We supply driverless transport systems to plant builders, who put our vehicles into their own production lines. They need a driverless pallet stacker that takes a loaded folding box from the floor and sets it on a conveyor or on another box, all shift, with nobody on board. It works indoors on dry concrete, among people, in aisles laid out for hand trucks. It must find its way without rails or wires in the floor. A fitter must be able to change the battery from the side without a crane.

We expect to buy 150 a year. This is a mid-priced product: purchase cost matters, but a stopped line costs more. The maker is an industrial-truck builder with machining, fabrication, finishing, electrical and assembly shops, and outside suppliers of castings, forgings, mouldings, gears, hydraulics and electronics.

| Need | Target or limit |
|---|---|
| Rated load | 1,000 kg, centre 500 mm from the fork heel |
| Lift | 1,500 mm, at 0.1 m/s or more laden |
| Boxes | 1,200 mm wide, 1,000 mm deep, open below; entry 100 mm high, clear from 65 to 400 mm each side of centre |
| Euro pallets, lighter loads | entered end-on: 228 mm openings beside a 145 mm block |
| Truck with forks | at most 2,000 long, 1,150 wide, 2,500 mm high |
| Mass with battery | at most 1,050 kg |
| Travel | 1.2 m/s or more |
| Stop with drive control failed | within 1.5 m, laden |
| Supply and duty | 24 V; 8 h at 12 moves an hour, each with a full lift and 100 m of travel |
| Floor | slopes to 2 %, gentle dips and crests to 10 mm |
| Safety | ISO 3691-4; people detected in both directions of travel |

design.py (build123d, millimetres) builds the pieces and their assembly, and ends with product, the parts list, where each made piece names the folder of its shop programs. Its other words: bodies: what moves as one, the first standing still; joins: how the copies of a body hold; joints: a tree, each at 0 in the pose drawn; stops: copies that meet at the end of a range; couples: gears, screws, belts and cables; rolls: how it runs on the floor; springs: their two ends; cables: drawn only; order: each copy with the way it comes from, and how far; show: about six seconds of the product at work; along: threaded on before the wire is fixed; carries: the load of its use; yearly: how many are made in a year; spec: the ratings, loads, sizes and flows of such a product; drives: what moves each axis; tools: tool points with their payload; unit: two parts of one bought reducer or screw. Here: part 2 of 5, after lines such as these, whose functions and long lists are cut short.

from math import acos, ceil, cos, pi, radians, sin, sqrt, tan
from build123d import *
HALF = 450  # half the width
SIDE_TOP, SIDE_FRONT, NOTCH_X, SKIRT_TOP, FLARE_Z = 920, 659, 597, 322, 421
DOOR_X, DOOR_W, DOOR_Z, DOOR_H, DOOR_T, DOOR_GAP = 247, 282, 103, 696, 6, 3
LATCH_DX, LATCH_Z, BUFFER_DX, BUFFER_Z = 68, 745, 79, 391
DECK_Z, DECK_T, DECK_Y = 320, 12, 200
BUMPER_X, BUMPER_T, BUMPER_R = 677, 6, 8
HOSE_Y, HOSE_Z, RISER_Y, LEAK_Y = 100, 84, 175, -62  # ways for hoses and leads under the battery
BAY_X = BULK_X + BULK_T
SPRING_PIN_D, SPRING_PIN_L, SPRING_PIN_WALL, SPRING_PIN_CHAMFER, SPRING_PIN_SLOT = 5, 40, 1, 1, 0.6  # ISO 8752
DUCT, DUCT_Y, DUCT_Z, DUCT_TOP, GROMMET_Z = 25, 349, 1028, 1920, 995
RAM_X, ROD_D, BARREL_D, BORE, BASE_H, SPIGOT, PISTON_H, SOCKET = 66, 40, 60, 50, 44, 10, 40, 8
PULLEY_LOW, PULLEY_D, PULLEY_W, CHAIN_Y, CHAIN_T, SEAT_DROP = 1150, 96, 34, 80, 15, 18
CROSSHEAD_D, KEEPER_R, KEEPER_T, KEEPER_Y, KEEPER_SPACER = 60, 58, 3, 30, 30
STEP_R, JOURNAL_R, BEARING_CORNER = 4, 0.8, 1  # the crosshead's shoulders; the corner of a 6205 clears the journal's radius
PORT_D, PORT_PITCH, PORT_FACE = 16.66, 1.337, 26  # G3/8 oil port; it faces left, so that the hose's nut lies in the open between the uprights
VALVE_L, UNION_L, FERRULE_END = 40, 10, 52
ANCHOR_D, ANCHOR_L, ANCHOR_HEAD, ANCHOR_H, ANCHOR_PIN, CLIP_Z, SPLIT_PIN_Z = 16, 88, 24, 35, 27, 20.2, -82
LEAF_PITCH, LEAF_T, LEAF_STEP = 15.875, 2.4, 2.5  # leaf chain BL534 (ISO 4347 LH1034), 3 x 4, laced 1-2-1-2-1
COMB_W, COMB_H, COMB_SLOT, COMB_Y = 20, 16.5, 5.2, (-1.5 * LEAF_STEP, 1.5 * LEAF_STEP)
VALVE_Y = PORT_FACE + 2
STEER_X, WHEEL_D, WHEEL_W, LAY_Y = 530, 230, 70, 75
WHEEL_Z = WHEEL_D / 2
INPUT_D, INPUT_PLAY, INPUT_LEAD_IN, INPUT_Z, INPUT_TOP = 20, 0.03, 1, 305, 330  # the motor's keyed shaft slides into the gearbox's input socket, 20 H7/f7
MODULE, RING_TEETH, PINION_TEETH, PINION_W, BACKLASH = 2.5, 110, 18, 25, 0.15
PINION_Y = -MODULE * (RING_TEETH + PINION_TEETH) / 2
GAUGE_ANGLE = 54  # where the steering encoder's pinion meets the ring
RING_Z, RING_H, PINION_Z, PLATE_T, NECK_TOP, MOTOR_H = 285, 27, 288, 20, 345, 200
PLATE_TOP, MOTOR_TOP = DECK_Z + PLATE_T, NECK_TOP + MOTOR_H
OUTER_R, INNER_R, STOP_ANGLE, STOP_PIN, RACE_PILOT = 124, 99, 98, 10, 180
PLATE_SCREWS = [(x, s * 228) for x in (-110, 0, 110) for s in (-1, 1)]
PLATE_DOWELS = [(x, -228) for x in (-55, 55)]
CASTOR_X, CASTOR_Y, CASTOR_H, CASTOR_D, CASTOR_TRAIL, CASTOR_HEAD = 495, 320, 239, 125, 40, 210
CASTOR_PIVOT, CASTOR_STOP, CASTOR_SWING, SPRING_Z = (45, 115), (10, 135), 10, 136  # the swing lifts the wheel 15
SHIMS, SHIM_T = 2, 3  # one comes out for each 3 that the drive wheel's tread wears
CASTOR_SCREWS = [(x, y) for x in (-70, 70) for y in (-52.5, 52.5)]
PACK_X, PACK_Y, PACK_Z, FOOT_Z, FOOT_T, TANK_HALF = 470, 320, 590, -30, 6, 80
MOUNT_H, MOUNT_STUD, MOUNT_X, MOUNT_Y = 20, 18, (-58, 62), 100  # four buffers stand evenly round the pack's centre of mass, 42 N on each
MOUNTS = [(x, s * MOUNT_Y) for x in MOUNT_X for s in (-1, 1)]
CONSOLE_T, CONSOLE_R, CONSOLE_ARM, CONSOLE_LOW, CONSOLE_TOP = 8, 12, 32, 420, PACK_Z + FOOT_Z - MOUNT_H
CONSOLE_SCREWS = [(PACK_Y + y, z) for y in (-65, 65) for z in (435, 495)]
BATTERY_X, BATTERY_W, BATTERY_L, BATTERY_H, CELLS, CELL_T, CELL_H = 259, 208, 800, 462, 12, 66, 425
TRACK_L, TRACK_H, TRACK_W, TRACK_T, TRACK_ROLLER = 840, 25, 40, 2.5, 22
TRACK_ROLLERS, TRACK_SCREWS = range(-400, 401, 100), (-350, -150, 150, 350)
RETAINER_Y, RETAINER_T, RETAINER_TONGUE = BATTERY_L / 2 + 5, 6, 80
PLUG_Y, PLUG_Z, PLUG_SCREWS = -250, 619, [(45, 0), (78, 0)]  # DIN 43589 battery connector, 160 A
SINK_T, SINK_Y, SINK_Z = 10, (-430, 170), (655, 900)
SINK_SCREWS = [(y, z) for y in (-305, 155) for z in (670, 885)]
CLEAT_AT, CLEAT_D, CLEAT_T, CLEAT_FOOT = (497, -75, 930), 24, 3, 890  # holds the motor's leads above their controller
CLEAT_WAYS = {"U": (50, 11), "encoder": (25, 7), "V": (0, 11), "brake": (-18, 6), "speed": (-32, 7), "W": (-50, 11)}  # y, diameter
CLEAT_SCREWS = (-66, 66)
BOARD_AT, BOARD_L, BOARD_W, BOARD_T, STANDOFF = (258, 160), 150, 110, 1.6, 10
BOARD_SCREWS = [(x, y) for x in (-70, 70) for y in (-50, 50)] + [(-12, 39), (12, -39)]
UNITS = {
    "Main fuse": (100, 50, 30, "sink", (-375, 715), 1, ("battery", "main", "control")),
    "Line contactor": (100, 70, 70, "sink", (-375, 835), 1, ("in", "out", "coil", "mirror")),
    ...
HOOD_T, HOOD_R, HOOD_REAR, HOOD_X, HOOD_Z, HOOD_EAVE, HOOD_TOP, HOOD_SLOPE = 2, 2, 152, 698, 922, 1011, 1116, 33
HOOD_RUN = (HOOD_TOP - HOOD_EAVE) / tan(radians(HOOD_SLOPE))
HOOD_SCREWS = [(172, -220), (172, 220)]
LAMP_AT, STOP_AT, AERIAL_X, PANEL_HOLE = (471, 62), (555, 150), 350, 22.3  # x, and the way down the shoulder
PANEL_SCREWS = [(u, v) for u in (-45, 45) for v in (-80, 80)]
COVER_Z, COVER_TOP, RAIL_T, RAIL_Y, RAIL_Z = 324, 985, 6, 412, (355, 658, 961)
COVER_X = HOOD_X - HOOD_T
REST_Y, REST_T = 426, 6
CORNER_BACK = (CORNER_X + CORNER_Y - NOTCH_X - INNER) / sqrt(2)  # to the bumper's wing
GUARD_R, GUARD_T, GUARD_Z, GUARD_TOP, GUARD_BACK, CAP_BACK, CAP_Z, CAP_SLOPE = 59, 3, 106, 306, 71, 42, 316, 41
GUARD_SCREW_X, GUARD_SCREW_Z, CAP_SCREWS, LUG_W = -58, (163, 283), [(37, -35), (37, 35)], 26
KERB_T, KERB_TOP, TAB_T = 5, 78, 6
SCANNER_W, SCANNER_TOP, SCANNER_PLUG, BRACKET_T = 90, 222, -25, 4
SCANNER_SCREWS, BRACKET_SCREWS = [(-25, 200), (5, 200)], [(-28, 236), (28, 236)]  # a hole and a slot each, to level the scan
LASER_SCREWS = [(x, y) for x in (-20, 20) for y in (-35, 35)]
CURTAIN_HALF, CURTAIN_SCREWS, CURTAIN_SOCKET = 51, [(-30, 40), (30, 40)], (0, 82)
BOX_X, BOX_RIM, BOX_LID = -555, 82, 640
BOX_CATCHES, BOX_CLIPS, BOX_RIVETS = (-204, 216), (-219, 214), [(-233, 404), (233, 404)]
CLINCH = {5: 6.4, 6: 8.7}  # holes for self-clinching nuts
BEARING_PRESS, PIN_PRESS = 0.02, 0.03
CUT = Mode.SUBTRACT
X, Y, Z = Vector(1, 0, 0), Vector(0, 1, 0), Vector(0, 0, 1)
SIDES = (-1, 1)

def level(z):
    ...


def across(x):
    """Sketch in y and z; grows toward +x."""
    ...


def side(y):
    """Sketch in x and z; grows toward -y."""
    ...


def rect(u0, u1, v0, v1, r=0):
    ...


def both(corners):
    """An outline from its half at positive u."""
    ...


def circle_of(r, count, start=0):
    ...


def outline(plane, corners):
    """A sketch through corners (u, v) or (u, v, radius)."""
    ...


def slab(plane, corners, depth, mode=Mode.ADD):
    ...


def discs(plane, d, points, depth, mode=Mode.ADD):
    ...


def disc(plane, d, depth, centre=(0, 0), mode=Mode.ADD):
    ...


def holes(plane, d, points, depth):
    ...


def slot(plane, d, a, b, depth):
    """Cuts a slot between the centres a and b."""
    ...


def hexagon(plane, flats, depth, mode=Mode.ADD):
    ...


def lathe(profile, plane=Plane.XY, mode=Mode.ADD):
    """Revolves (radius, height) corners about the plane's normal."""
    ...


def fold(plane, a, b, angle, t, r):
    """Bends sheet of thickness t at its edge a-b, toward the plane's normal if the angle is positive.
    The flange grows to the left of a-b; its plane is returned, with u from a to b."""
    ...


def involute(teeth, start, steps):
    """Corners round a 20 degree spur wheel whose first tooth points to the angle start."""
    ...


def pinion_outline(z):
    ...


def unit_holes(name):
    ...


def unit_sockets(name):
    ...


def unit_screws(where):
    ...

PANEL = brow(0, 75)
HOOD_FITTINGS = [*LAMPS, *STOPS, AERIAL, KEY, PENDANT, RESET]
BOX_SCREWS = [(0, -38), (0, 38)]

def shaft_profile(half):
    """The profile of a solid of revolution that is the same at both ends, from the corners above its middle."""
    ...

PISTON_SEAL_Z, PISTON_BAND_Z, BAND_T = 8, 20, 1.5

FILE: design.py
def make_piston():
    with BuildPart() as piston:
        r, seat = BORE / 2 - 0.35, ROD_D / 2 + 0.05
        lathe([(10, 0), (r - 1, 0), (r, 1), (r, PISTON_H - 1), (r - 1, PISTON_H), (seat, PISTON_H), (seat, PISTON_H - SOCKET), (6.75, PISTON_H - SOCKET), (6.75, 14.5), (10, 14.5)])
        lathe(rect(BORE / 2 - 5, BORE, PISTON_SEAL_Z, PISTON_SEAL_Z + 8), mode=CUT)
        lathe(rect(BORE / 2 - BAND_T, BORE, PISTON_BAND_Z, PISTON_BAND_Z + 12), mode=CUT)
    return piston.part


def make_crosshead_blank():
    with BuildPart() as blank:
        r, inner, outer = CROSSHEAD_D / 2, CHAIN_Y - PULLEY_W / 2, CHAIN_Y + PULLEY_W / 2
        lathe(shaft_profile([(r, 43), (r - 2, 45), (16, 45, STEP_R), (16, inner), (12.5, inner, JOURNAL_R), (12.5, outer), (11.95, outer), (11.95, outer + 1.3), (12.5, outer + 1.3),
                             (12.5, outer + 4.5), (12, outer + 5), (0, outer + 5)]), side(0))  # seats for 6205, grooves for DIN 471 25
    return blank.part


def make_crosshead():
    with BuildPart() as head:
        r = CROSSHEAD_D / 2
        add(make_crosshead_blank())
        holes(level(-r), ROD_D + 0.2, [(0, 0)], r - SEAT_DROP)
        holes(level(-r), 13.5, [(0, 0)], 2 * r)
        holes(level(12), 20, [(0, 0)], r)
        seat, points = level(KEEPER_R - KEEPER_SPACER), [(0, s * KEEPER_Y) for s in SIDES]
        holes(seat, 13, points, r)
        holes(seat, 6, points, -17)
    return head.part


def make_chain_keeper():
    """Lies 2.5 over the chains' backs, so that a slack chain can't climb a flange."""
    with BuildPart() as keeper:
        plane, flat, half = level(KEEPER_R), 12, CHAIN_Y + PULLEY_W / 2 + 3
        slab(plane, rect(-flat, flat, -half, half), KEEPER_T)
        for s in SIDES:
            slab(fold(plane, (s * flat, s * half), (s * flat, -s * half), -90, KEEPER_T, KEEPER_R - flat), rect(0, 2 * half, 0, 20), KEEPER_T)
        holes(plane, 6.6, [(0, s * KEEPER_Y) for s in SIDES], KEEPER_T)
    return keeper.part


def make_chain_pulley():
    with BuildPart() as pulley:
        end, tread, seat = PULLEY_W / 2, (PULLEY_D - CHAIN_T) / 2, (52 - BEARING_PRESS) / 2  # for 6205
        lathe(shaft_profile([(tread, 12), (tread + 10, 12), (tread + 10, end - 0.5), (tread + 9.5, end), (seat + 0.5, end), (seat, end - 0.5), (seat, end - 15), (23, end - 15)]))
    return pulley.part


def make_anchor_blank():
    with BuildPart() as blank:
        r, head = ANCHOR_D / 2, ANCHOR_HEAD / 2
        lathe([(0, -ANCHOR_L), (r - 1.5, -ANCHOR_L), (r, 1.5 - ANCHOR_L), (r, -4), (r - 1.5, -4), (r - 1.5, 0), (head, 0), (head, ANCHOR_H - 1), (head - 1, ANCHOR_H), (0, ANCHOR_H)])
    return blank.part


def make_chain_anchor():
    """Two slots take the inner link's two packs of two plates; the three fingers stand where a pin link's plates would."""
    with BuildPart() as anchor:
        head, root = ANCHOR_HEAD / 2, level(ANCHOR_H - COMB_H)
        add(make_anchor_blank())
        for s in SIDES:
            slab(root, rect(-head, head, s * COMB_W / 2, s * ANCHOR_HEAD), COMB_H, CUT)
        for y in COMB_Y:
            slab(root, rect(-head - 1, head + 1, y - COMB_SLOT / 2, y + COMB_SLOT / 2), COMB_H, CUT)
        holes(side(head), 6, [(0, ANCHOR_PIN)], 2 * head)
        holes(side(head), 4, [(0, SPLIT_PIN_Z)], 2 * head)
    return anchor.part


# ================================================================ drive module
SERVO_PILOT, SERVO_SCREWS = 60.05, [(x, PINION_Y + y) for x, y in circle_of(50, 4, 45)]
GAUGE_AT, GAUGE_SCREWS = circle_of(-PINION_Y, 1, GAUGE_ANGLE)[0], circle_of(38, 3, GAUGE_ANGLE)
STOP_PINS = [circle_of(OUTER_R, 1, 90 + s * STOP_ANGLE)[0] for s in SIDES]


def make_drive_plate():
    with BuildPart() as plate:
        plane, rear, front = level(DECK_Z), BAY_X + 3 - STEER_X, BUMPER_X - 3 - STEER_X
        slab(plane, rect(rear, front, -250, 250, 15), PLATE_T)
        for s in SIDES:
            slab(plane, rect(rear - 30, -100, s * RISER_Y - 30, s * RISER_Y + 28, 12), PLATE_T, CUT)
        holes(plane, RACE_PILOT + 0.05, [(0, 0)], PLATE_T)
        holes(plane, 9, circle_of(INNER_R, 8, 22.5), PLATE_T)
        holes(plane, 11, PLATE_SCREWS, PLATE_T)
        holes(plane, SERVO_PILOT, [(0, PINION_Y), GAUGE_AT], PLATE_T)
        holes(plane, 5, [(GAUGE_AT[0] + x, GAUGE_AT[1] + y) for x, y in GAUGE_SCREWS], PLATE_T)
        holes(plane, 6, SERVO_SCREWS, PLATE_T)
        holes(plane, STOP_PIN - PIN_PRESS, STOP_PINS + PLATE_DOWELS, PLATE_T)
        holes(plane, 12, [(0, OUTER_R)], PLATE_T)
    return plate.part


def make_steering_pinion():
    with BuildPart() as pinion:
        extrude(pinion_outline(0), amount=PINION_W)
        holes(level(0), 20, [(0, 0)], PINION_W)
        slab(level(0), rect(0, 12.8, -3, 3), PINION_W, CUT)  # keyway DIN 6885, 6 x 6
    return pinion.part


# ================================================================ covers and doors
def make_hood():
    # one folded blank; its two hips and two corners are welded and ground shut, and are drawn open as folded
    with BuildPart() as hood:
        t, r, slope = HOOD_T, HOOD_R, radians(HOOD_SLOPE)
        ridge, eave, relief, gap = r * tan(slope / 2), r * tan(pi / 4 - slope / 2), 4, 0.3
        top_x, top_y, plane = HOOD_X - HOOD_RUN, HALF - HOOD_RUN, level(HOOD_TOP)
        flat, wall = HOOD_RUN / cos(slope) - ridge - eave, HOOD_EAVE - eave - HOOD_Z
        hip = lambda v: (v + ridge) * cos(slope) - gap
        slab(plane, [(HOOD_REAR, 0), (top_x - ridge, 0), (top_x - ridge, top_y - relief), (top_x - relief, top_y - ridge), (HOOD_REAR, top_y - ridge)], t)
        short, long = top_x - HOOD_REAR, HOOD_X - HOOD_REAR
        flank = fold(plane, (HOOD_REAR, top_y - ridge), (top_x - relief, top_y - ridge), -HOOD_SLOPE, t, r)
        slab(flank, [(0, 0), (short - relief, 0), (short + hip(8), 8), (short + hip(flat - 8), flat - 8), (long - relief, flat), (0, flat)], t)
        skirt = fold(flank, (0, flat), (long - relief, flat), HOOD_SLOPE - 90, t, r)
        slab(skirt, [(0, 0), (long - relief, 0), (long - gap, 8), (long - gap, wall), (60, wall, 15), (0, wall - 60, 15)], t)
        slab(skirt, rect(long - 9, long + 4, 36, 58, 2), t, CUT)
        front = fold(plane, (top_x - ridge, top_y - relief), (top_x - ridge, 0), -HOOD_SLOPE, t, r)
        middle = top_y - relief
        slab(front, [(0, 0), (middle, 0), (middle, flat), (-HOOD_RUN, flat), (-relief - hip(flat - 8), flat - 8), (-relief - hip(8), 8)], t)
        apron = fold(front, (-HOOD_RUN, flat), (middle, flat), HOOD_SLOPE - 90, t, r)
        slab(apron, [(0, 0), (HALF - relief, 0), (HALF - relief, wall), (gap - relief, wall), (gap - relief, 8)], t)
        mirror(about=Plane.XZ)
        for place in HOOD_FITTINGS:
            holes(Plane(place), PANEL_HOLE, [(0, 0)], -t)
        holes(Plane(PANEL), 4.5, PANEL_SCREWS, -t)
        holes(Plane(PANEL), 30, [(0, 0)], -t)
        holes(plane, 5.5, HOOD_SCREWS, t)
        holes(across(HOOD_X), 7, [(s * RAIL_Y, RAIL_Z[2]) for s in SIDES], t)
    return hood.part


def make_hood_rest():
    """Stands in the hood's eave, hooks over a cover rail and leaves the hood's holes in line."""
    with BuildPart() as rest:
        back, run = COVER_X - RAIL_T - 0.5, 18
        top = HOOD_EAVE + run * tan(radians(HOOD_SLOPE))
        slab(side(REST_T / 2), [(HOOD_X, COVER_TOP), (HOOD_X, HOOD_EAVE, 4), (HOOD_X - run, top), (back - 14, top, 3), (back - 14, COVER_TOP - 14, 3),
                                (back - 5, COVER_TOP - 14), (back, COVER_TOP - 4), (back, COVER_TOP)], REST_T)
    return rest.part


def make_front_cover():
    with BuildPart() as cover:
        plane, t, knee, high = across(COVER_X), HOOD_T, HALF - 6, COVER_TOP - COVER_Z
        slab(plane, rect(0, knee, COVER_Z, COVER_TOP), t)
        flange = fold(plane, (knee, COVER_TOP), (knee, COVER_Z), -90, t, HOOD_R)
        deep = COVER_X - HOOD_R - SIDE_FRONT - 2
        slab(flange, [(0, 0), (high, 0), (high, deep - 15), (COVER_TOP - FLARE_Z, deep), (0, deep)], t)
        slab(flange, rect(93, 168, 5, 14, 2), t, CUT)
        holes(plane, 7, [(RAIL_Y, z) for z in RAIL_Z], t)
        for z in (*range(400, 480, 16), *range(800, 880, 16)):  # vents
            slab(plane, rect(20, 220, z, z + 6, 2), t, CUT)
        mirror(about=Plane.XZ)
    return cover.part


def make_battery_door():
    """About the middle of its inner face's width, at floor level."""
    with BuildPart() as door:
        plane, half = side(0), DOOR_W / 2
        slab(plane, both([(half - 11, DOOR_Z, 2), (half - 11, 215), (half, 215), (half, DOOR_Z + DOOR_H, 3)]), DOOR_T)
        slab(plane, rect(-85, 85, 458, 695, 15), DOOR_T, CUT)
        slab(plane, rect(-68, 68, BUFFER_Z - 13, BUFFER_Z + 13, 2), DOOR_T, CUT)
        slab(plane, rect(-50, 50, 111, 130, 4), DOOR_T, CUT)
        slab(plane, both([(25, 207, 6), (44, 290), (46, 325, 2), (39, 325, 2), (37, 290), (20, 220, 3)]), DOOR_T, CUT)
        holes(plane, 57.5, [(s * LATCH_DX, LATCH_Z) for s in SIDES], DOOR_T)
        holes(plane, 6.6, [(s * BUFFER_DX, BUFFER_Z) for s in SIDES], DOOR_T)
    return door.part


def make_door_hook():
    """Reaches behind the sill."""
    with BuildPart() as hook:
        slab(side(DOOR_T), rect(-70, 70, DOOR_Z - 14, DOOR_Z + 45, 8), DOOR_T)
    return hook.part


def make_door_liner():
    with BuildPart() as liner:
        slab(side(2), both([(50, 195, 8), (92, 360, 8), (92, 440, 8), (36, 440), (36, 467, 3)]), 2)
        holes(side(2), 6.6, [(s * BUFFER_DX, BUFFER_Z) for s in SIDES], 2)
    return liner.part


def make_scanner_guard():
    with BuildPart() as guard:
        drop = tan(radians(CAP_SLOPE))
        knee, (low, high) = CAP_Z - CAP_BACK * drop, GUARD_SCREW_Z
        for y in (GUARD_T - GUARD_R, GUARD_R):
            slab(side(y), [(-GUARD_BACK, GUARD_Z), (0, GUARD_Z), (0, knee), (-CAP_BACK, CAP_Z), (-CAP_BACK, GUARD_TOP), (-GUARD_BACK, GUARD_TOP)], GUARD_T)
            holes(side(y), 5.5, [(GUARD_SCREW_X, low)], GUARD_T)
            slot(side(y), 5.5, (GUARD_SCREW_X, high - 13), (GUARD_SCREW_X, high + 13), GUARD_T)
        skin = Solid.make_cylinder(GUARD_R, CAP_Z, Plane((0, 0, GUARD_Z), -Y, Z), 180).faces().filter_by(GeomType.CYLINDER)[0]
        skin = skin.split(Plane((0, 0, knee), z_dir=(drop, 0, 1)), Keep.BOTTOM)
        thicken(skin, -GUARD_T)
        slab(level(GUARD_Z), [(0, 0), (80, -53), (80, 53)], 56, CUT)  # window for the scanner's display
    return guard.part


def make_guard_bracket():
    """A bar across the guard, under its cap."""
    with BuildPart() as bar:
        half, middle = GUARD_R - GUARD_T, CAP_SCREWS[0][0]
        slab(level(-TAB_T), rect(middle - 12, middle + 12, -half, half), TAB_T)
        holes(level(-TAB_T), 5, CAP_SCREWS, TAB_T)
    return bar.part


def make_scanner_bracket():
    """All its screws are reached from outside; the slots set roll and pitch by 3 degrees each way."""
    with BuildPart() as bracket:
        plane, t, (hole, (y, z)), (pivot, (x, middle)) = across(-CORNER_BACK), BRACKET_T, BRACKET_SCREWS, SCANNER_SCREWS
        knee, low, top = SCANNER_W / 2 - t, middle - 18, middle + 18
        slab(plane, both([(knee, low), (knee, z + 12, 5)]), t)
        for s, a, b in ((1, top, low), (-1, low, top)):
            length = CORNER_BACK - 2 * t + x + 10
            slab(fold(plane, (s * knee, a), (s * knee, b), 90, t, t), [(0, 0), (top - low, 0), (top - low, length, 8), (0, length, 8)], t)
            cheek = side(s * (SCANNER_W + t) / 2 + t / 2)
            holes(cheek, 5.5, [pivot], t)
            slot(cheek, 5.5, (x, middle - 1.5), (x, middle + 1.5), t)
        holes(plane, 5.5, [hole], t)
        slot(plane, 5.5, (y, z - 3), (y, z + 3), t)
    return bracket.part


def make_scanner_cap():
    with BuildPart() as cap:
        stretch = 1 / cos(radians(CAP_SLOPE))
        with BuildSketch():
            with Locations((CAP_BACK * stretch, 0)):
                Ellipse(GUARD_R * stretch, GUARD_R)
                Rectangle(2 * GUARD_R * stretch, 2 * GUARD_R, align=(Align.MAX, Align.CENTER))
            Rectangle(200, 200, align=(Align.MAX, Align.CENTER), mode=CUT)
        extrude(amount=2)
        for x, y in CAP_SCREWS:
            slot(level(0), 6, (x - 11, y), (x + 11, y), 2)
    return cap.part


# ================================================================ battery bay and electrics
def make_battery_stop():
    """Drops into a slot of the floor and holds the battery on its rollers while a door is off."""
    with BuildPart() as stop:
        plane, tongue = side(RETAINER_T / 2), RETAINER_TONGUE / 2
        slab(plane, both([(tongue - 3, -20), (tongue, -14), (tongue, 0), (60, 0), (60, 90, 15)]), RETAINER_T)
        slot(plane, 24, (-30, 64), (30, 64), RETAINER_T)
    return stop.part


def make_lead_bracket():
    with BuildPart() as bracket:
        x, y, z = CLEAT_AT
        plane, t, half = across(BAY_X + SINK_T), CLEAT_T, CLEAT_SCREWS[1] + 9
        knee, reach = z - 25, x - CLEAT_D / 2 - BAY_X - SINK_T - 4 * t
        slab(plane, rect(y - half, y + half, CLEAT_FOOT - 9, knee), t)
        web = fold(plane, (y - half, knee), (y + half, knee), 90, t, t)
        slab(web, rect(0, 2 * half, 0, reach), t)
        slab(fold(web, (0, reach), (2 * half, reach), -90, t, t), rect(0, 2 * half, 0, 26), t)
        holes(plane, 5.5, [(y + dy, CLEAT_FOOT) for dy in CLEAT_SCREWS], t)
        holes(across(x - CLEAT_D / 2), 5, [(y + dy, z) for dy in CLEAT_SCREWS], -t)
    return bracket.part


def make_pack_console():
    """Its two arms pass the tank and carry the power pack's buffers."""
    with BuildPart() as console:
        plane, t, half = across(BAY_X), CONSOLE_T, MOUNT_Y + CONSOLE_ARM / 2
        knee, reach = CONSOLE_TOP - t - CONSOLE_R, PACK_X + MOUNT_X[1] + CONSOLE_ARM / 2 - BAY_X - t - CONSOLE_R
        slab(plane, rect(PACK_Y - half, PACK_Y + half, CONSOLE_LOW, knee), t)
        for s in SIDES:
            y = PACK_Y + s * MOUNT_Y
            arm = fold(plane, (y - CONSOLE_ARM / 2, knee), (y + CONSOLE_ARM / 2, knee), 90, t, CONSOLE_R)
            slab(arm, [(0, 0), (CONSOLE_ARM, 0), (CONSOLE_ARM, reach, 8), (0, reach, 8)], t)
        holes(plane, 6.6, CONSOLE_SCREWS, t)
        holes(level(CONSOLE_TOP), 6.6, [(PACK_X + x, PACK_Y + y) for x, y in MOUNTS], -t)
    return console.part


def make_heat_sink():
    with BuildPart() as plate:
        slab(across(BAY_X), rect(*SINK_Y, *SINK_Z, 8), SINK_T)
        holes(across(BAY_X), 6.6, SINK_SCREWS, SINK_T)
        holes(across(BAY_X), 5, [(p.position.Y, p.position.Z) for p in unit_screws("sink")] + [(CLEAT_AT[1] + y, CLEAT_FOOT) for y in CLEAT_SCREWS], SINK_T)
    return plate.part


def make_interface_board():
    with BuildPart() as board:
        slab(level(0), rect(-BOARD_L / 2, BOARD_L / 2, -BOARD_W / 2, BOARD_W / 2), BOARD_T)
        holes(level(0), 3.2, BOARD_SCREWS, BOARD_T)
    return board.part


# ================================================================ standard parts
def cap_screw(d, length):
    head, key = {3: (5.5, 2.5), 4: (7, 3), 5: (8.5, 4), 6: (10, 5), 8: (13, 6), 10: (16, 8), 12: (18, 10)}[d]
    with BuildPart() as screw:
        lathe([(0, -length), (d / 2 - 0.5, -length), (d / 2, 0.5 - length), (d / 2, 0), (head / 2, 0), (head / 2, 0.9 * d), (head / 2 - 0.1 * d, d), (0, d)])
        hexagon(level(0.45 * d), key, d, CUT)
    return screw.part


def button_screw(d, length):
    head, key = {5: (9.5, 3), 6: (10.5, 4)}[d]
    with BuildPart() as screw:
        lathe([(0, -length), (d / 2 - 0.5, -length), (d / 2, 0.5 - length), (d / 2, 0), (head / 2, 0), (head / 2, 0.1 * d), (0.38 * head, 0.38 * d), (0.25 * head, 0.55 * d), (0, 0.55 * d)])
        hexagon(level(0.2 * d), key, d, CUT)
    return screw.part


def nut(d, flats, high):
    with BuildPart() as part:
        hexagon(level(0), flats, high)
        holes(level(0), d, [(0, 0)], high)
    return part.part


def make_lock_nut():
    """M6, with a nylon insert."""
    with BuildPart() as part:
        hexagon(level(0), 10, 5.2)
        lathe([(0, 5.2), (4.7, 5.2), (4, 7), (0, 7)])
        holes(level(0), 6, [(0, 0)], 7)
    return part.part


def ring(bore, outside, high, edge=0):
    with BuildPart() as part:
        lathe(rect(bore / 2, outside / 2, 0, high))
        if edge:
            chamfer(part.edges().filter_by(GeomType.CIRCLE), edge)
    return part.part


def turned(profile):
    with BuildPart() as part:
        lathe(profile)
    return part.part


def make_circlip(groove, outside, thick):
    with BuildPart() as clip:
        disc(level(0), outside, thick)
        slab(level(0), rect(groove / 2, outside / 2 + 2.5, -5.5, 5.5, 1.5), thick)
        holes(level(0), groove, [(0, 0)], thick)
        slab(level(0), rect(0, outside, -1, 1), thick, CUT)
        holes(level(0), 2, [(outside / 2, s * 3.2) for s in SIDES], thick)
    return clip.part


def dowel(d, length):
    return turned([(0, 0), (d / 2 - 0.3, 0), (d / 2, 1), (d / 2, length - 1), (d / 2 - 0.3, length), (0, length)])


def make_anchor_pin():
    return turned([(0, -2), (5, -2), (5, 0), (3, 0), (3, CLIP_Z), (2.5, CLIP_Z), (2.5, CLIP_Z + 0.75), (3, CLIP_Z + 0.75), (3, 23.5), (2.5, 24), (0, 24)])


def make_e_clip():
    with BuildPart() as clip:
        lathe(rect(2.5, 5.5, 0, 0.7))
        slab(level(0), rect(0, 6, -2.05, 2.05), 0.7, CUT)
    return clip.part


def clinch_nut(d):
    body, high = {5: (8.7, 2), 6: (11, 4)}[d]
    return turned([(d / 2, -0.9), (CLINCH[d] / 2, -0.9), (CLINCH[d] / 2, 0), (body / 2, 0), (body / 2, high), (d / 2, high)])


def make_o_ring():
    with BuildPart() as seal:
        Torus(25.5, 1.5)
    return seal.part


def make_guide_band(inner):
    with BuildPart() as band:
        lathe(rect(inner, inner + BAND_T - 0.03, 0, 12))
        slab(level(0), rect(0, ROD_D, -1.5, 1.5), 12, CUT)
    return band.part


def make_grommet(hole, wall):
    r = hole / 2
    return turned([(r - 5, -3), (r, -3), (r + 2, -1), (r + 2, 0), (r, 0), (r, wall), (r + 3, wall), (r + 3, wall + 3), (r - 5, wall + 3)])


def make_duct_bush():
    with BuildPart() as bush:
        grip = DUCT / 2 - 1.97
        slab(level(0), rect(-DUCT / 2, DUCT / 2, -DUCT / 2, DUCT / 2, 3), 3)
        slab(level(-10), rect(-grip, grip, -grip, grip, 1), 10)
        slab(level(-10), rect(3 - DUCT / 2, DUCT / 2 - 3, 3 - DUCT / 2, DUCT / 2 - 3, 2), 13, CUT)
    return bush.part


def make_key():
    with BuildPart() as key:
        slab(across(6.5), rect(-3, 3, 3, 23, 2.9), 6)
    return key.part


def make_eye_screw():
    with BuildPart() as eye:
        lathe([(0, -12), (3, -12), (3, 0), (8, 0), (8, 4), (2.8, 7), (2.8, 17), (0, 17)])
        disc(side(3), 20, 6, (0, 25))
        holes(side(3), 10, [(0, 25)], 6)
    return eye.part


def make_standoff():
    with BuildPart() as standoff:
        hexagon(level(0), 5.5, STANDOFF)
        disc(level(-6), 3, 6)
        holes(level(3), 3, [(0, 0)], STANDOFF)
    return standoff.part


def make_chain_end():
    """The last three pitches of the leaf chain, about its anchor pin; it ends on an inner link."""
    with BuildPart() as end:
        r, inner_link, pin_link = CHAIN_T / 2, [y + s * LEAF_STEP / 2 for y in COMB_Y for s in SIDES], [k * LEAF_STEP for k in (-3, 0, 3)]
        for k, plates in enumerate((inner_link, pin_link, inner_link)):
            for y in plates:
                slab(side(y + LEAF_T / 2), rect(-r, r, k * LEAF_PITCH - r, (k + 1) * LEAF_PITCH + r, r - 0.5), LEAF_T)
        discs(side(COMB_W / 2), 6, [(0, k * LEAF_PITCH) for k in (1, 2, 3)], COMB_W)
        holes(side(COMB_W / 2), 6, [(0, 0)], COMB_W)
    return end.part

def make_split_pin():
    """ISO 1234 4 x 25, opened behind the anchor's stud; the eye's foot is on z = 0."""
    d, length, eye_w, eye_h, longer, turn = 3.6, 25, 7.1, 8, 4, radians(60)
    gap = 0.01 * d
    r, h = (eye_w - d) / 2 + gap, eye_h - eye_w / 2
    r_foot = (h * h + gap * gap - r * r) / (2 * (r - gap))
    x, z = (r_foot + gap) * r / (r_foot + r), r_foot * h / (r_foot + r)
    with BuildPart() as pin:
        for s, leg_l in ((1, length + longer), (-1, length)):
            with BuildSketch() as section:  # half-round wire
                Circle(d / 2)
                with Locations((s * (gap - d), 0)):
                    Rectangle(2 * d, 2 * d, mode=CUT)
            bent, tail = (s * (gap + d - d * cos(turn)), -ANCHOR_D - d * sin(turn)), leg_l - ANCHOR_D - d * turn
            with BuildLine(Plane.XZ) as leg:
                Line((s * gap, 0), (s * gap, -ANCHOR_D))
                TangentArc((s * gap, -ANCHOR_D), bent, tangent=(0, -1))
                Line(bent, (bent[0] + s * tail * sin(turn), bent[1] - tail * cos(turn)))
            sweep(section.sketch, path=leg.line)
        with BuildLine(Plane.XZ) as loop:
            foot = TangentArc((-gap, 0), (-x, z), tangent=(0, 1))
            eye = TangentArc((-x, z), (x, z), tangent=foot % 1)
            TangentArc((x, z), (gap, 0), tangent=eye % 1)
        sweep(section.sketch, path=loop.line)
    return pin.part


ELBOW_UP, ELBOW_TAIL = 6.6, 22.5


def make_leak_elbow():
    with BuildPart() as elbow:
        body, barbs = 11, [p for z in (8.9, 12.3, 15.7, 19.1) for p in ((2.9, z), (3.5, z))]
        slab(level(0), rect(-body / 2, body / 2, -body / 2, body / 2, 1.5), 1.1 * body)
        lathe([(0, -8), (4.4, -8), (5, -7.4), (5, 0), (0, 0)])
        tail = Plane((0, 0, ELBOW_UP), Y, X)
        lathe([(0, body / 2), (2.9, body / 2), *barbs, (2.9, ELBOW_TAIL), (0, ELBOW_TAIL)], tail)
        holes(level(-8), 4, [(0, 0)], 8 + ELBOW_UP + 2.5)
        holes(tail, 3.8, [(0, 0)], ELBOW_TAIL)
    return elbow.part


def make_burst_valve():
    with BuildPart() as valve:
        lathe([(0, -12), (PORT_D / 2, -12), (PORT_D / 2, 0), (11, 0), (11, 2), (PORT_D / 2, 2), (PORT_D / 2, VALVE_L), (0, VALVE_L)])
        hexagon(level(2), 22, 24)
        holes(level(-12), 8, [(0, 0)], VALVE_L + 12)
    return valve.part


ELBOW_RISE, ELBOW_BEND = HOSE_Y - VALVE_Y - VALVE_L, 20


def make_hose_elbow():
    """From its seat on the burst valve: a collar, a swept tube and the ferrule that is crimped on the hose."""
    with BuildPart() as elbow:
        knee, tail = ELBOW_RISE - ELBOW_BEND, Plane((0, 0, ELBOW_RISE), Y, X)
        lathe([(4, 0), (7.4, 0), (7.4, 3), (6.5, 3), (6.5, knee), (4, knee)])
        with BuildSketch(level(knee)) as section:
            Circle(6.5)
            Circle(4, mode=CUT)
        revolve(section.sketch, Axis((ELBOW_BEND, 0, knee), Y), 90)
        lathe([(4, ELBOW_BEND), (6.5, ELBOW_BEND), (6.5, ELBOW_BEND + 4), (10, ELBOW_BEND + 4), (10, FERRULE_END), (4, FERRULE_END)], tail)
    return elbow.part


def make_hose_nut():
    """G3/8 swivel nut behind the elbow's collar."""
    with BuildPart() as union:
        hexagon(level(-UNION_L), 22, 19)
        holes(level(-UNION_L), PORT_D, [(0, 0)], UNION_L + 3)
        holes(level(0), 13.2, [(0, 0)], 19)
    return union.part


def make_spring_pin():
    with BuildPart() as pin:
        with Locations((0, 0, -SPRING_PIN_L / 2)):
            Cylinder(SPRING_PIN_D / 2, SPRING_PIN_L)
            chamfer(pin.edges().filter_by(GeomType.CIRCLE), SPRING_PIN_CHAMFER, 0.5 * SPRING_PIN_WALL)
            Cylinder(SPRING_PIN_D / 2 - SPRING_PIN_WALL, SPRING_PIN_L, mode=Mode.SUBTRACT)
        with Locations((0, -SPRING_PIN_D / 2, -SPRING_PIN_L / 2)):
            Box(SPRING_PIN_SLOT, SPRING_PIN_D, SPRING_PIN_L, mode=Mode.SUBTRACT)
    return pin.part


# ================================================================ bought drive units, about the steering axis on the floor
AXLE = Plane((0, 0, WHEEL_Z), X, Y)
MOTOR_SCREWS, WHEEL_SCREWS, RING_SCREWS = circle_of(72.5, 4, 45), circle_of(43, 5), circle_of(OUTER_R, 8, 22.5)
MOTOR_GLANDS = {"U": (80, 21), "V": (80, 0), "W": (80, -21)}
BRAKE_TOP, BRAKE_PLUG, SPEED_H, SPEED_PLUG = MOTOR_TOP + 45, (58, 0), 30, (37, 0)


def make_gear_case():
    with BuildPart() as case:
        lathe([(0, 236), (138, 236), (145, 243), (145, RING_Z), (113, RING_Z), (113, RING_Z + 3), (84, RING_Z + 3), (84, NECK_TOP), (0, NECK_TOP)])
        slab(side(120), [(-82, 240), (-82, WHEEL_Z - 82, 81), (82, WHEEL_Z - 82, 81), (82, 240)], 78)
        holes(level(243), 126, [(0, LAY_Y)], 24)
        lathe([(0, 243), (20, 243), (20, 280), (26, 280), (26, NECK_TOP - 4), (55, NECK_TOP - 4), (55, NECK_TOP), (0, NECK_TOP)], mode=CUT)
        lathe([(0, 160), (16, 160), (16, 192), (23.5, 192), (23.5, 244), (0, 244)], Plane((0, LAY_Y, 0)), CUT)
        lathe([(0, 42), (31, 42), (31, 67), (70, 67), (70, 99), (31, 99), (31, 116), (0, 116)], AXLE, CUT)
        holes(level(RING_Z - 16), 8, RING_SCREWS, 16)
        holes(level(NECK_TOP - 18), 8, MOTOR_SCREWS, 18)
    return case.part


def make_input_pinion():
    """With the socket for the motor's shaft."""
    with BuildPart() as pinion:
        r = INPUT_D / 2
        lathe([(0, 246), (14.8, 246), (14.8, 279.9), (12.5, 279.9), (12.5, 295.1), (17, 295.1), (17, INPUT_TOP),
               (r + INPUT_LEAD_IN, INPUT_TOP), (r, INPUT_TOP - INPUT_LEAD_IN), (r, INPUT_Z), (0, INPUT_Z)])
        slab(level(INPUT_Z), rect(0, 12.8, -3, 3), INPUT_TOP - INPUT_Z, CUT)  # keyway DIN 6885, 6 x 6
    return pinion.part


def make_wheel_shaft():
    """With its hub flange and the pitch cone of the crown wheel."""
    with BuildPart() as shaft:
        lathe([(0, -6), (29, -6), (30, -5), (30, 8), (55, 8), (55, 26), (20, 30), (20, 50), (15, 50), (15, 86), (46, 83.6), (66, 86.6), (66, 97), (15, 97), (15, 115), (0, 115)], AXLE)
        holes(AXLE.offset(8), 10, WHEEL_SCREWS, 22)
    return shaft.part


def make_wheel_centre():
    with BuildPart() as centre:
        half = WHEEL_W / 2
        lathe([(30, -4), (84, -4, 6), (87, -half), (95, -half), (95, half), (87, half), (84, 8, 6), (30, 8)], AXLE)
        holes(AXLE.offset(-4), 11, WHEEL_SCREWS, 12)
    return centre.part


def make_wheel_tread():
    with BuildPart() as tread:
        half = WHEEL_W / 2
        lathe([(95, -half), (WHEEL_Z, 2 - half, 6), (WHEEL_Z, half - 2, 6), (95, half)], AXLE)
    return tread.part


RACE = [(RING_Z + 11, 0), (RING_Z + 16, 4), (RING_Z + 21, 0)]  # the row of balls


def make_slewing_gear():
    with BuildPart() as gear:
        slab(level(RING_Z), [p for tooth in involute(RING_TEETH, -90, 1) for p in tooth], RING_H)
        lathe([(0, RING_Z), (113, RING_Z), *[(113 + r, z) for z, r in RACE], (113, DECK_Z), (0, DECK_Z)], mode=CUT)
        holes(level(RING_Z), 9, RING_SCREWS, RING_H)
        holes(level(RING_Z + 18), 14, RING_SCREWS, RING_H)
        holes(level(RING_Z + RING_H - 17), STOP_PIN - PIN_PRESS, [(0, OUTER_R)], 17)
    return gear.part


def make_slewing_race():
    with BuildPart() as race:
        pilot = RACE_PILOT / 2
        lathe([(86, RING_Z + 5), (112.9, RING_Z + 5), *[(112.9 + r, z) for z, r in RACE], (112.9, DECK_Z), (pilot, DECK_Z), (pilot, DECK_Z + 4.2), (pilot - 0.8, DECK_Z + 5), (86, DECK_Z + 5)])
        holes(level(DECK_Z - 22), 8, circle_of(INNER_R, 8, 22.5), 22)
    return race.part


def make_motor_housing():
    with BuildPart() as housing:
        z = NECK_TOP
        lathe([(23.5, z - 3), (55, z - 3), (55, z), (83, z), (83, z + 15), (62, z + 15), (62, MOTOR_TOP - 4), (58, MOTOR_TOP), (23.5, MOTOR_TOP),
               (23.5, MOTOR_TOP - 14), (57, MOTOR_TOP - 14), (57, z + 21), (23.5, z + 21)])
        for k in range(9):
            lathe(rect(61, 65, z + 30 + 18 * k, z + 36 + 18 * k))
        slab(level(460), rect(58, 98, -32, 32, 6), 70)
        discs(level(530), 18, MOTOR_GLANDS.values(), 15)
        holes(level(z), 9, MOTOR_SCREWS, 15)
    return housing.part


def make_motor_rotor():
    """The motor is sold with a key DIN 6885 A 6 x 6 x 20 in its shaft."""
    with BuildPart() as rotor:
        r, end = (INPUT_D - INPUT_PLAY) / 2, INPUT_Z + 1
        lathe([(0, end), (r - INPUT_LEAD_IN, end), (r, end + INPUT_LEAD_IN), (r, NECK_TOP), (10, NECK_TOP), (10, 390), (35, 390), (35, 515), (10, 515),
               (10, MOTOR_TOP + 4), (39, MOTOR_TOP + 4), (39, MOTOR_TOP + 12), (10, MOTOR_TOP + 12), (10, 640), (0, 640)])
        slab(across(6.5), rect(-3, 3, INPUT_Z + 3, INPUT_Z + 23, 2.9), 6, CUT)
    return rotor.part


def make_motor_brake():
    """Its coil has a plug of its own."""
    with BuildPart() as brake:
        lathe([(11, 0), (51.5, 0), (51.5, 45, 3), (11, 45), (11, 12.2), (41, 12.2), (41, 3.8), (11, 3.8)], level(MOTOR_TOP))
        slab(level(BRAKE_TOP - 30), rect(48, 68, -11, 11, 3), 20)
        disc(level(BRAKE_TOP - 10), 12, 10, BRAKE_PLUG)
    return brake.part


def make_speed_encoder():
    with BuildPart() as encoder:
        lathe([(10.5, BRAKE_TOP), (45, BRAKE_TOP), (45, BRAKE_TOP + SPEED_H, 1.5), (10.5, BRAKE_TOP + SPEED_H)])
        disc(level(BRAKE_TOP + SPEED_H), 12, 10, SPEED_PLUG)
    return encoder.part


GAUGE_TOP = PLATE_TOP + 70


def make_steering_encoder():
    with BuildPart() as encoder:
        z = PLATE_TOP
        lathe([(5.05, z - 8), (29.2, z - 8), (30, z - 7.2), (30, z), (45, z), (45, z + 6), (29, z + 6), (29, z + 60, 3), (7, z + 60), (7, GAUGE_TOP), (0, GAUGE_TOP),
               (0, z + 30), (12.05, z + 30), (12.05, z + 20), (5.05, z + 20)])
        holes(level(z), 5.5, GAUGE_SCREWS, 6)
    return encoder.part


def make_measuring_pinion():
    with BuildPart() as pinion:
        z = PLATE_TOP
        extrude(pinion_outline(RING_Z + 10), amount=15)
        lathe([(0, RING_Z + 10), (5, RING_Z + 10), (5, z + 20.05), (12, z + 20.05), (12, z + 29.95), (0, z + 29.95)])
    return pinion.part


def make_steering_gearbox():
    with BuildPart() as gearbox:
        slab(level(PLATE_TOP), rect(-44, 44, -44, 44, 8), 10)
        lathe([(12.55, PLATE_TOP - 5), (30, PLATE_TOP - 5), (30, PLATE_TOP), (40, PLATE_TOP), (40, 450), (0, 450), (0, 400), (30.05, 400), (30.05, 385), (12.55, 385)])
        holes(level(PLATE_TOP - 5), 25.1, [(0, 0)], 20)
        holes(level(PLATE_TOP), 6.6, circle_of(50, 4, 45), 10)
    return gearbox.part


def make_steering_motor():
    with BuildPart() as motor:
        slab(level(450), both([(22, -30), (30, -22), (30, 22), (22, 30)]), 115)
        disc(level(565), 56, 25)
        discs(level(590), 14, [(-14, 0), (14, 0)], 8)
    return motor.part


def make_steering_shaft():
    """With the planet carrier."""
    with BuildPart() as shaft:
        shoulder_z = PINION_Z + PINION_W
        lathe([(0, PINION_Z + 0.5), (9.5, PINION_Z + 0.5), (10, PINION_Z + 1), (10, shoulder_z), (12.5, shoulder_z), (12.5, 385.05), (30, 385.05), (30, 399.95), (0, 399.95)])
        slab(across(6.5), rect(-3, 3, PINION_Z + 3, PINION_Z + 23, 2.9), 6, CUT)
        holes(level(PINION_Z), 8, [(0, 0)], 20)
    return shaft.part


CASTOR_PLATE = rect(-87.5, 87.5, -70, 70, 12)
CASTOR_AXLE = (-CASTOR_TRAIL, CASTOR_D / 2)


def make_castor_plate():
    with BuildPart() as plate:
        z = CASTOR_HEAD
        slab(level(CASTOR_H - 6), CASTOR_PLATE, 6)
        lathe([(0, z - 5), (15, z - 5), (15, z - 0.05), (10, z - 0.05), (10, z + 12.05), (38, z + 12.05), (38, CASTOR_H - 6), (0, CASTOR_H - 6)])
        holes(level(CASTOR_H - 6), 11, CASTOR_SCREWS, 6)
    return plate.part


def make_castor_shim():
    with BuildPart() as shim:
        slab(level(0), CASTOR_PLATE, SHIM_T)
        holes(level(0), 11, CASTOR_SCREWS, SHIM_T)
    return shim.part


def make_castor_fork():
    """Its slots end the arm's swing both ways."""
    with BuildPart() as fork:
        (x, z), top = CASTOR_PIVOT, CASTOR_HEAD
        swung = lambda angle: tuple(Vector(CASTOR_PIVOT) + (Vector(CASTOR_STOP) - Vector(CASTOR_PIVOT)).rotate(Axis.Z, -angle))[:2]
        slab(level(top), rect(-64, 62, -39, 39, 2), 12)
        disc(level(top - 8), 26, 8, (-CASTOR_TRAIL, 0))
        for y in (39, -33):
            slab(side(y), [(60, top), (-30, top), (-8, z + 5, 10), (x - 10, z - 17, 10), (60, z - 17, 14)], 6)
            slot(side(y), 10.4, swung(0.28), swung(CASTOR_SWING - 0.28), 6)
        disc(side(33), 16, 66, CASTOR_PIVOT)
        holes(level(top), 20.1, [(0, 0)], 12)
    return fork.part


def make_castor_arm():
    with BuildPart() as arm:
        (x, z), (axle_x, axle_z) = CASTOR_PIVOT, CASTOR_AXLE
        for y in (32.9, -26):
            slab(side(y), [(x + 14, z - 14, 10), (x + 14, z + 14, 10), (CASTOR_STOP[0], CASTOR_STOP[1] + 13, 10), (-14, SPRING_Z), (axle_x - 24, SPRING_Z),
                           (axle_x - 18, axle_z - 18, 14), (axle_x + 14, axle_z - 18, 14)], 6.9)
        slab(level(SPRING_Z - 6), rect(axle_x - 23, axle_x + 23, -26, 26), 6)
        disc(level(SPRING_Z), 26, 8, (axle_x, 0))
        disc(side(26), 20, 52, CASTOR_AXLE)
        disc(side(39), 10, 78, CASTOR_STOP)
        holes(side(33), 16.1, [CASTOR_PIVOT], 66)
    return arm.part


def make_castor_wheel():
    return turned(shaft_profile([(CASTOR_D / 2, 25, 5), (45, 25), (43, 10), (24, 10), (22, 25.9), (10.05, 25.9)]))


# ================================================================ bought hydraulics, battery and electrics
PRESSURE_Y, PRESSURE_L, TANK_RETURN = 38, 60, (30, -68, -35)


def make_pump_manifold():
    with BuildPart() as manifold:
        slab(level(FOOT_Z), rect(-72, 58, -55, 55, 3), 60)
        for x in MOUNT_X:  # feet
            slab(level(FOOT_Z), rect(x - 14, x + 14, -MOUNT_Y - 14, MOUNT_Y + 14, 6), FOOT_T)
        hexagon(side(-55), 22, 20)
        disc(across(58), 36, 50)  # proportional lowering valve and its coil
        hexagon(Plane((58, -38, 0), Y, X), 22, 16)  # its pressure compensator
        hexagon(Plane((20, 55, 0), X, Y), 19, 28)  # relief valve, sealed at its setting
        holes(across(58), 12, [(PRESSURE_Y, 0)], -14)
        slab(level(-110), rect(-32, 32, -28, 28, 18), 80)  # gear pump
        disc(level(-215), 20, 105)  # suction pipe and strainer
        holes(level(FOOT_Z), 6.6, MOUNTS, FOOT_T)
    return manifold.part


def make_pressure_sensor():
    with BuildPart() as sensor:
        lathe([(0, -12), (6, -12), (6, 0), (10, 0), (10, PRESSURE_L - 12), (6, PRESSURE_L - 12), (6, PRESSURE_L), (0, PRESSURE_L)])
        hexagon(level(0), 22, 10)
    return sensor.part


PUMP_POSTS = [(25, -25), (25, 25)]


def make_pump_motor():
    with BuildPart() as motor:
        lathe([(0, 30), (55, 30), (55, 42), (57, 42), (57, 195), (55, 195), (55, 220, 12), (0, 220)])
        discs(level(220), 14, PUMP_POSTS, 14)
    return motor.part


def make_oil_tank():
    with BuildPart() as tank:
        slab(level(-226), rect(-65, 110, -TANK_HALF, TANK_HALF, 18), 176)
        disc(level(-50), 126, 20)
        slab(level(-223), rect(-62, 107, 3 - TANK_HALF, TANK_HALF - 3, 15), 170, CUT)
        holes(level(-53), 90, [(0, 0)], 23)
        disc(level(-50), 28, 18, (93, -55))  # filler and breather
        disc(level(-50), 7, TANK_RETURN[2] + 50, TANK_RETURN[:2])  # takes the cylinder's leak hose
    return tank.part


TRACK_AXLE_Z = TRACK_H - TRACK_ROLLER / 2


def make_roller_track():
    """About the foot of its guide flange, whose ends are chamfered to lead the tray in."""
    with BuildPart() as track:
        half, t, high = TRACK_L / 2, TRACK_T, TRACK_H - 4
        slab(side(half), [(0, 0), (TRACK_W, 0), (TRACK_W, high), (TRACK_W - t, high), (TRACK_W - t, t), (t, t), (t, high), (0, high)], TRACK_L)
        slab(level(high), [(0, -half), (0.5, -half), (t, 12 - half), (t, half - 12), (0.5, half), (0, half)], 20)
        holes(across(0), 8, [(y, TRACK_AXLE_Z) for y in TRACK_ROLLERS], TRACK_W)
        holes(level(0), 6.6, [(TRACK_W / 2, y) for y in TRACK_SCREWS], t)
    return track.part


def make_track_roller():
    end = TRACK_W / 2
    return turned(shaft_profile([(TRACK_ROLLER / 2, end - 5), (TRACK_ROLLER / 2 - 1, end - 4), (3.95, end - 4), (3.95, end), (0, end)]))


def make_battery_tray():
    with BuildPart() as tray:
        x, y = BATTERY_W / 2, BATTERY_L / 2
        slab(level(0), rect(-x, x, -y, y, 4), BATTERY_H)
        slab(level(4), rect(4 - x, x - 4, 4 - y, y - 4), BATTERY_H, CUT)
        slab(side(y), rect(4 - x, -26, BATTERY_H - 19, BATTERY_H + 5), BATTERY_L, CUT)
        holes(side(y), 20, [(-10, BATTERY_H - 22)], BATTERY_L)  # lifting eyes
    return tray.part


def make_battery_cell():
    with BuildPart() as cell:
        slab(level(0), rect(4 - BATTERY_W / 2, BATTERY_W / 2 - 4, 0.5 - CELL_T / 2, CELL_T / 2 - 0.5, 4), CELL_H)
        discs(level(CELL_H), 22, [(-60, 0), (60, 0)], 10)
        disc(level(CELL_H), 34, 16)
    return cell.part


def make_cell_link():
    with BuildPart() as link:
        slab(level(0), rect(-13, 13, -CELL_T / 2 - 13, CELL_T / 2 + 13, 12), 17)
        holes(level(0), 22, [(0, s * CELL_T / 2) for s in SIDES], 8)
    return link.part


def make_battery_handle():
    with BuildPart() as handle:
        slab(side(0), rect(-46, 46, 30, 82, 6), 3)
        slab(side(-3), rect(-44, 44, -2, 68, 14), 10)
        slab(side(-3), rect(-35, 35, 8, 57, 8), 10, CUT)
        for s in SIDES:
            slab(side(-3), rect(s * 38 - 9, s * 38 + 9, 50, 72, 3), 14)
    return handle.part


def make_battery_socket():
    with BuildPart() as socket:
        slab(across(0), rect(0, 90, -20, 20, 5), 85)
        slab(side(35), rect(8, 77, -14, 14, 4), 35, CUT)
        holes(across(0), 6, PLUG_SCREWS, 14)
    return socket.part


def make_battery_plug():
    with BuildPart() as plug:
        slab(across(2), rect(-90, 0, -20, 20, 5), 83)
        slab(side(35), rect(8, 77, -14, 14, 4), 35)
    return plug.part


def make_unit(name):
    """A cased electronic unit on a base plate, with its row of sockets."""
    length, width, high = UNITS[name][:3]
    with BuildPart() as unit:
        slab(level(0), rect(-length / 2, length / 2, -width / 2, width / 2, 4), 4)
        slab(level(4), rect(14 - length / 2, length / 2 - 14, -width / 2, width / 2, 6), high - 4)
        discs(level(high), 14, unit_sockets(name).values(), 10)
        holes(level(0), 5.5, unit_holes(name), 4)
    return unit.part


def make_lead_cleat():
    with BuildPart() as cleat:
        slab(level(-10), rect(-CLEAT_D / 2, CLEAT_D / 2, CLEAT_SCREWS[0] - 8, CLEAT_SCREWS[1] + 8, 2), 20)
        for y, d in CLEAT_WAYS.values():
            holes(level(-10), d, [(0, y)], 20)
        holes(across(-CLEAT_D / 2), 5.5, [(y, 0) for y in CLEAT_SCREWS], CLEAT_D)
    return cleat.part


def make_end_box(high=40):
    with BuildPart() as box:
        slab(level(0), rect(-12, 12, -46, 46, 5), 3)
        slab(level(0), rect(-25, 25, -28, 28, 6), high)
        holes(level(0), 5.5, BOX_SCREWS, 3)
    return box.part


def make_scanner_body():
    with BuildPart() as body:
        half = SCANNER_W / 2
        slab(level(118), [(-50, -half, 4), (50, -half, 38), (50, half, 38), (-50, half, 4)], SCANNER_TOP - 118)
        disc(level(SCANNER_TOP), 16, 12, (SCANNER_PLUG, 0))
        for s in SIDES:
            holes(side(s * half), 5, SCANNER_SCREWS, s * 9)
    return body.part


def make_laser_base():
    with BuildPart() as base:
        slab(level(0), rect(-53, 53, -53, 53, 10), 22)
        discs(across(-77), 16, [(-25, 11), (25, 11)], 24)
        holes(level(0), 5, LASER_SCREWS, 12)
    return base.part


def make_laser_body():
    with BuildPart() as body:
        loft([outline(level(22), rect(-50, 50, -50, 50, 12)), outline(level(48), rect(-45, 45, -45, 45, 20))])
        disc(level(48), 68, 8)
    return body.part


def make_curtain_body():
    with BuildPart() as body:
        slab(across(3), rect(-CURTAIN_HALF, CURTAIN_HALF, 12, 118, 8), 97)
        holes(across(3), 5, CURTAIN_SCREWS, 12)
    return body.part


def make_curtain_plug():
    with BuildPart() as plug:
        slab(side(-CURTAIN_HALF), rect(28, 62, 52, 92, 4), 12)
        slab(side(-CURTAIN_HALF), rect(8, 90, 38, 46, 3), 5)
        slab(side(-CURTAIN_HALF), rect(40, 50, 45, 53), 5)
    return plug.part


def make_lamp():
    with BuildPart() as lamp:
        slab(level(0), rect(-46, 46, -25, 25, 24), 24)
        fillet(lamp.edges().group_by(Axis.Z)[-1], 16)
        disc(level(-14), 22, 14)
    return lamp.part


def make_stop_contacts():
    with BuildPart() as block:
        slab(level(-47), rect(-15, 15, -20, 20, 2), 37)
        holes(level(-14), 22, [(0, 0)], 4)
    return block.part


def make_key_switch():
    with BuildPart() as switch:
        lathe([(0, -30), (11, -30), (11, 0), (14.5, 0), (14.5, 9, 2), (0, 9)])
        slab(side(1), [(-4, 9), (4, 9), (11, 16, 3), (11, 30, 5), (-11, 30, 5), (-11, 16, 3)], 2)
    return switch.part


def make_touch_panel():
    with BuildPart() as panel:
        slab(level(0), rect(-60, 60, -95, 95, 8), 18)
        slab(level(16), rect(-45, 45, -78, 78, 2), 2, CUT)
        disc(level(-12), 20, 12)
        holes(level(0), 4, PANEL_SCREWS, 10)
    return panel.part


LATCH_FLOOR, LATCH_BACK, CAM_REACH = -10, -22, 65
CAM_Z = LATCH_BACK - 4.05


def make_door_latch():
    """From the door's outer face: a flush cup, whose half-round pocket allows the grip a quarter turn."""
    with BuildPart() as latch:
        lathe([(6.05, LATCH_BACK), (28.5, LATCH_BACK), (28.5, 0), (35, 0), (34, 3), (27, 3), (25, LATCH_FLOOR), (6.05, LATCH_FLOOR)])
        lathe(rect(0, 12, LATCH_FLOOR - 4, LATCH_FLOOR), mode=CUT)
        slab(level(LATCH_FLOOR - 4), rect(-13, 0, -13, 13), 4)
        holes(level(LATCH_BACK), 12.1, [(0, 0)], -LATCH_BACK)
    return latch.part


def make_latch_grip():
    """The folding grip, its spindle and its stop tab."""
    with BuildPart() as grip:
        slab(level(LATCH_FLOOR + 0.05), [(-20, -14), (20, -14), (19, 2, 6), (0, 14, 10), (-19, 2, 6)], 10.95)
        disc(level(1), 16, 2, (0, -2))
        disc(level(LATCH_BACK - 0.05), 12, LATCH_FLOOR - LATCH_BACK + 0.1)
        slab(level(LATCH_FLOOR - 3.9), [(0, 0), (0, -11), (8, -8), (11, 0)], 3.95)
        slab(level(LATCH_BACK - 3.85), rect(-4, 4, -4, 4), 4)
        holes(level(LATCH_BACK - 4), 5, [(0, 0)], 12)
    return grip.part


def make_latch_cam():
    """Two of these, turned toward each other, stay 6 apart."""
    with BuildPart() as cam:
        low, high = CAM_Z, CAM_Z + 4
        slab(across(-10), [(-12, low), (35, low), (51, -10), (CAM_REACH, -10), (CAM_REACH, -DOOR_T), (49, -DOOR_T), (33, high), (-12, high)], 20)
        slab(level(low), [(-10, -12), (10, -12), (10, CAM_REACH, 9.5), (-10, CAM_REACH, 9.5)], -low, Mode.INTERSECT)
        slab(level(low), rect(-4.05, 4.05, -4.05, 4.05), 4, CUT)
    return cam.part


# ================================================================ the load, about the middle of its deck's underside
def make_box_pallet():
    with BuildPart() as pallet:
        loft([outline(level(0), rect(-502, 502, -596, 596, 20)), outline(level(45), rect(-515, 515, -605, 605, 20))])
        slab(level(45), rect(-515, 515, -605, 605, 20), BOX_RIM - 45)
        slab(level(40), rect(-488, 488, -590, 590, 14), BOX_RIM, CUT)
        for y0, y1 in ((-594, -400), (-65, 65), (400, 594)):
            for x0, x1 in ((-500, -295), (-66, 62), (295, 500)):
                slab(level(-82), rect(x0, x1, y0, y1, 14), 82)
            for s in SIDES:
                slab(level(-108), rect(s * 339 - 42, s * 339 + 42, y0 + 15, y1 - 15, 8), 26)
        for x in (-395, 0, 395):  # grip recesses
            for y in (-592, 612):
                slab(side(y), rect(x - 42, x + 42, 12, 36, 3), 20, CUT)
    return pallet.part


def make_box_sleeve():
    with BuildPart() as sleeve:
        slab(level(40), rect(-488, 488, -590, 590, 14), BOX_LID - 10)
        slab(level(40), rect(-478, 478, -580, 580, 6), BOX_LID, CUT)
        slab(side(-587), both([(256, 378), (256, BOX_LID), (251, BOX_LID), (251, 384)]), 3, CUT)  # drop flap
        for x in BOX_CLIPS:
            slab(side(-582), rect(x - 24, x + 24, 117, 159, 2), 8, CUT)
        for x0, x1 in ((295, 392), (396, 470)):  # label pockets
            slab(side(-590), rect(x0, x1, 465, 595, 4), 2)
        slab(across(488), rect(-396, -146, 444, 596, 4), 2)
        discs(side(-590), 10, BOX_RIVETS, 2)  # at the flap's hinge
        slab(side(-588), rect(476, 479, BOX_RIM, BOX_LID), 2, CUT)  # welded seam
    return sleeve.part
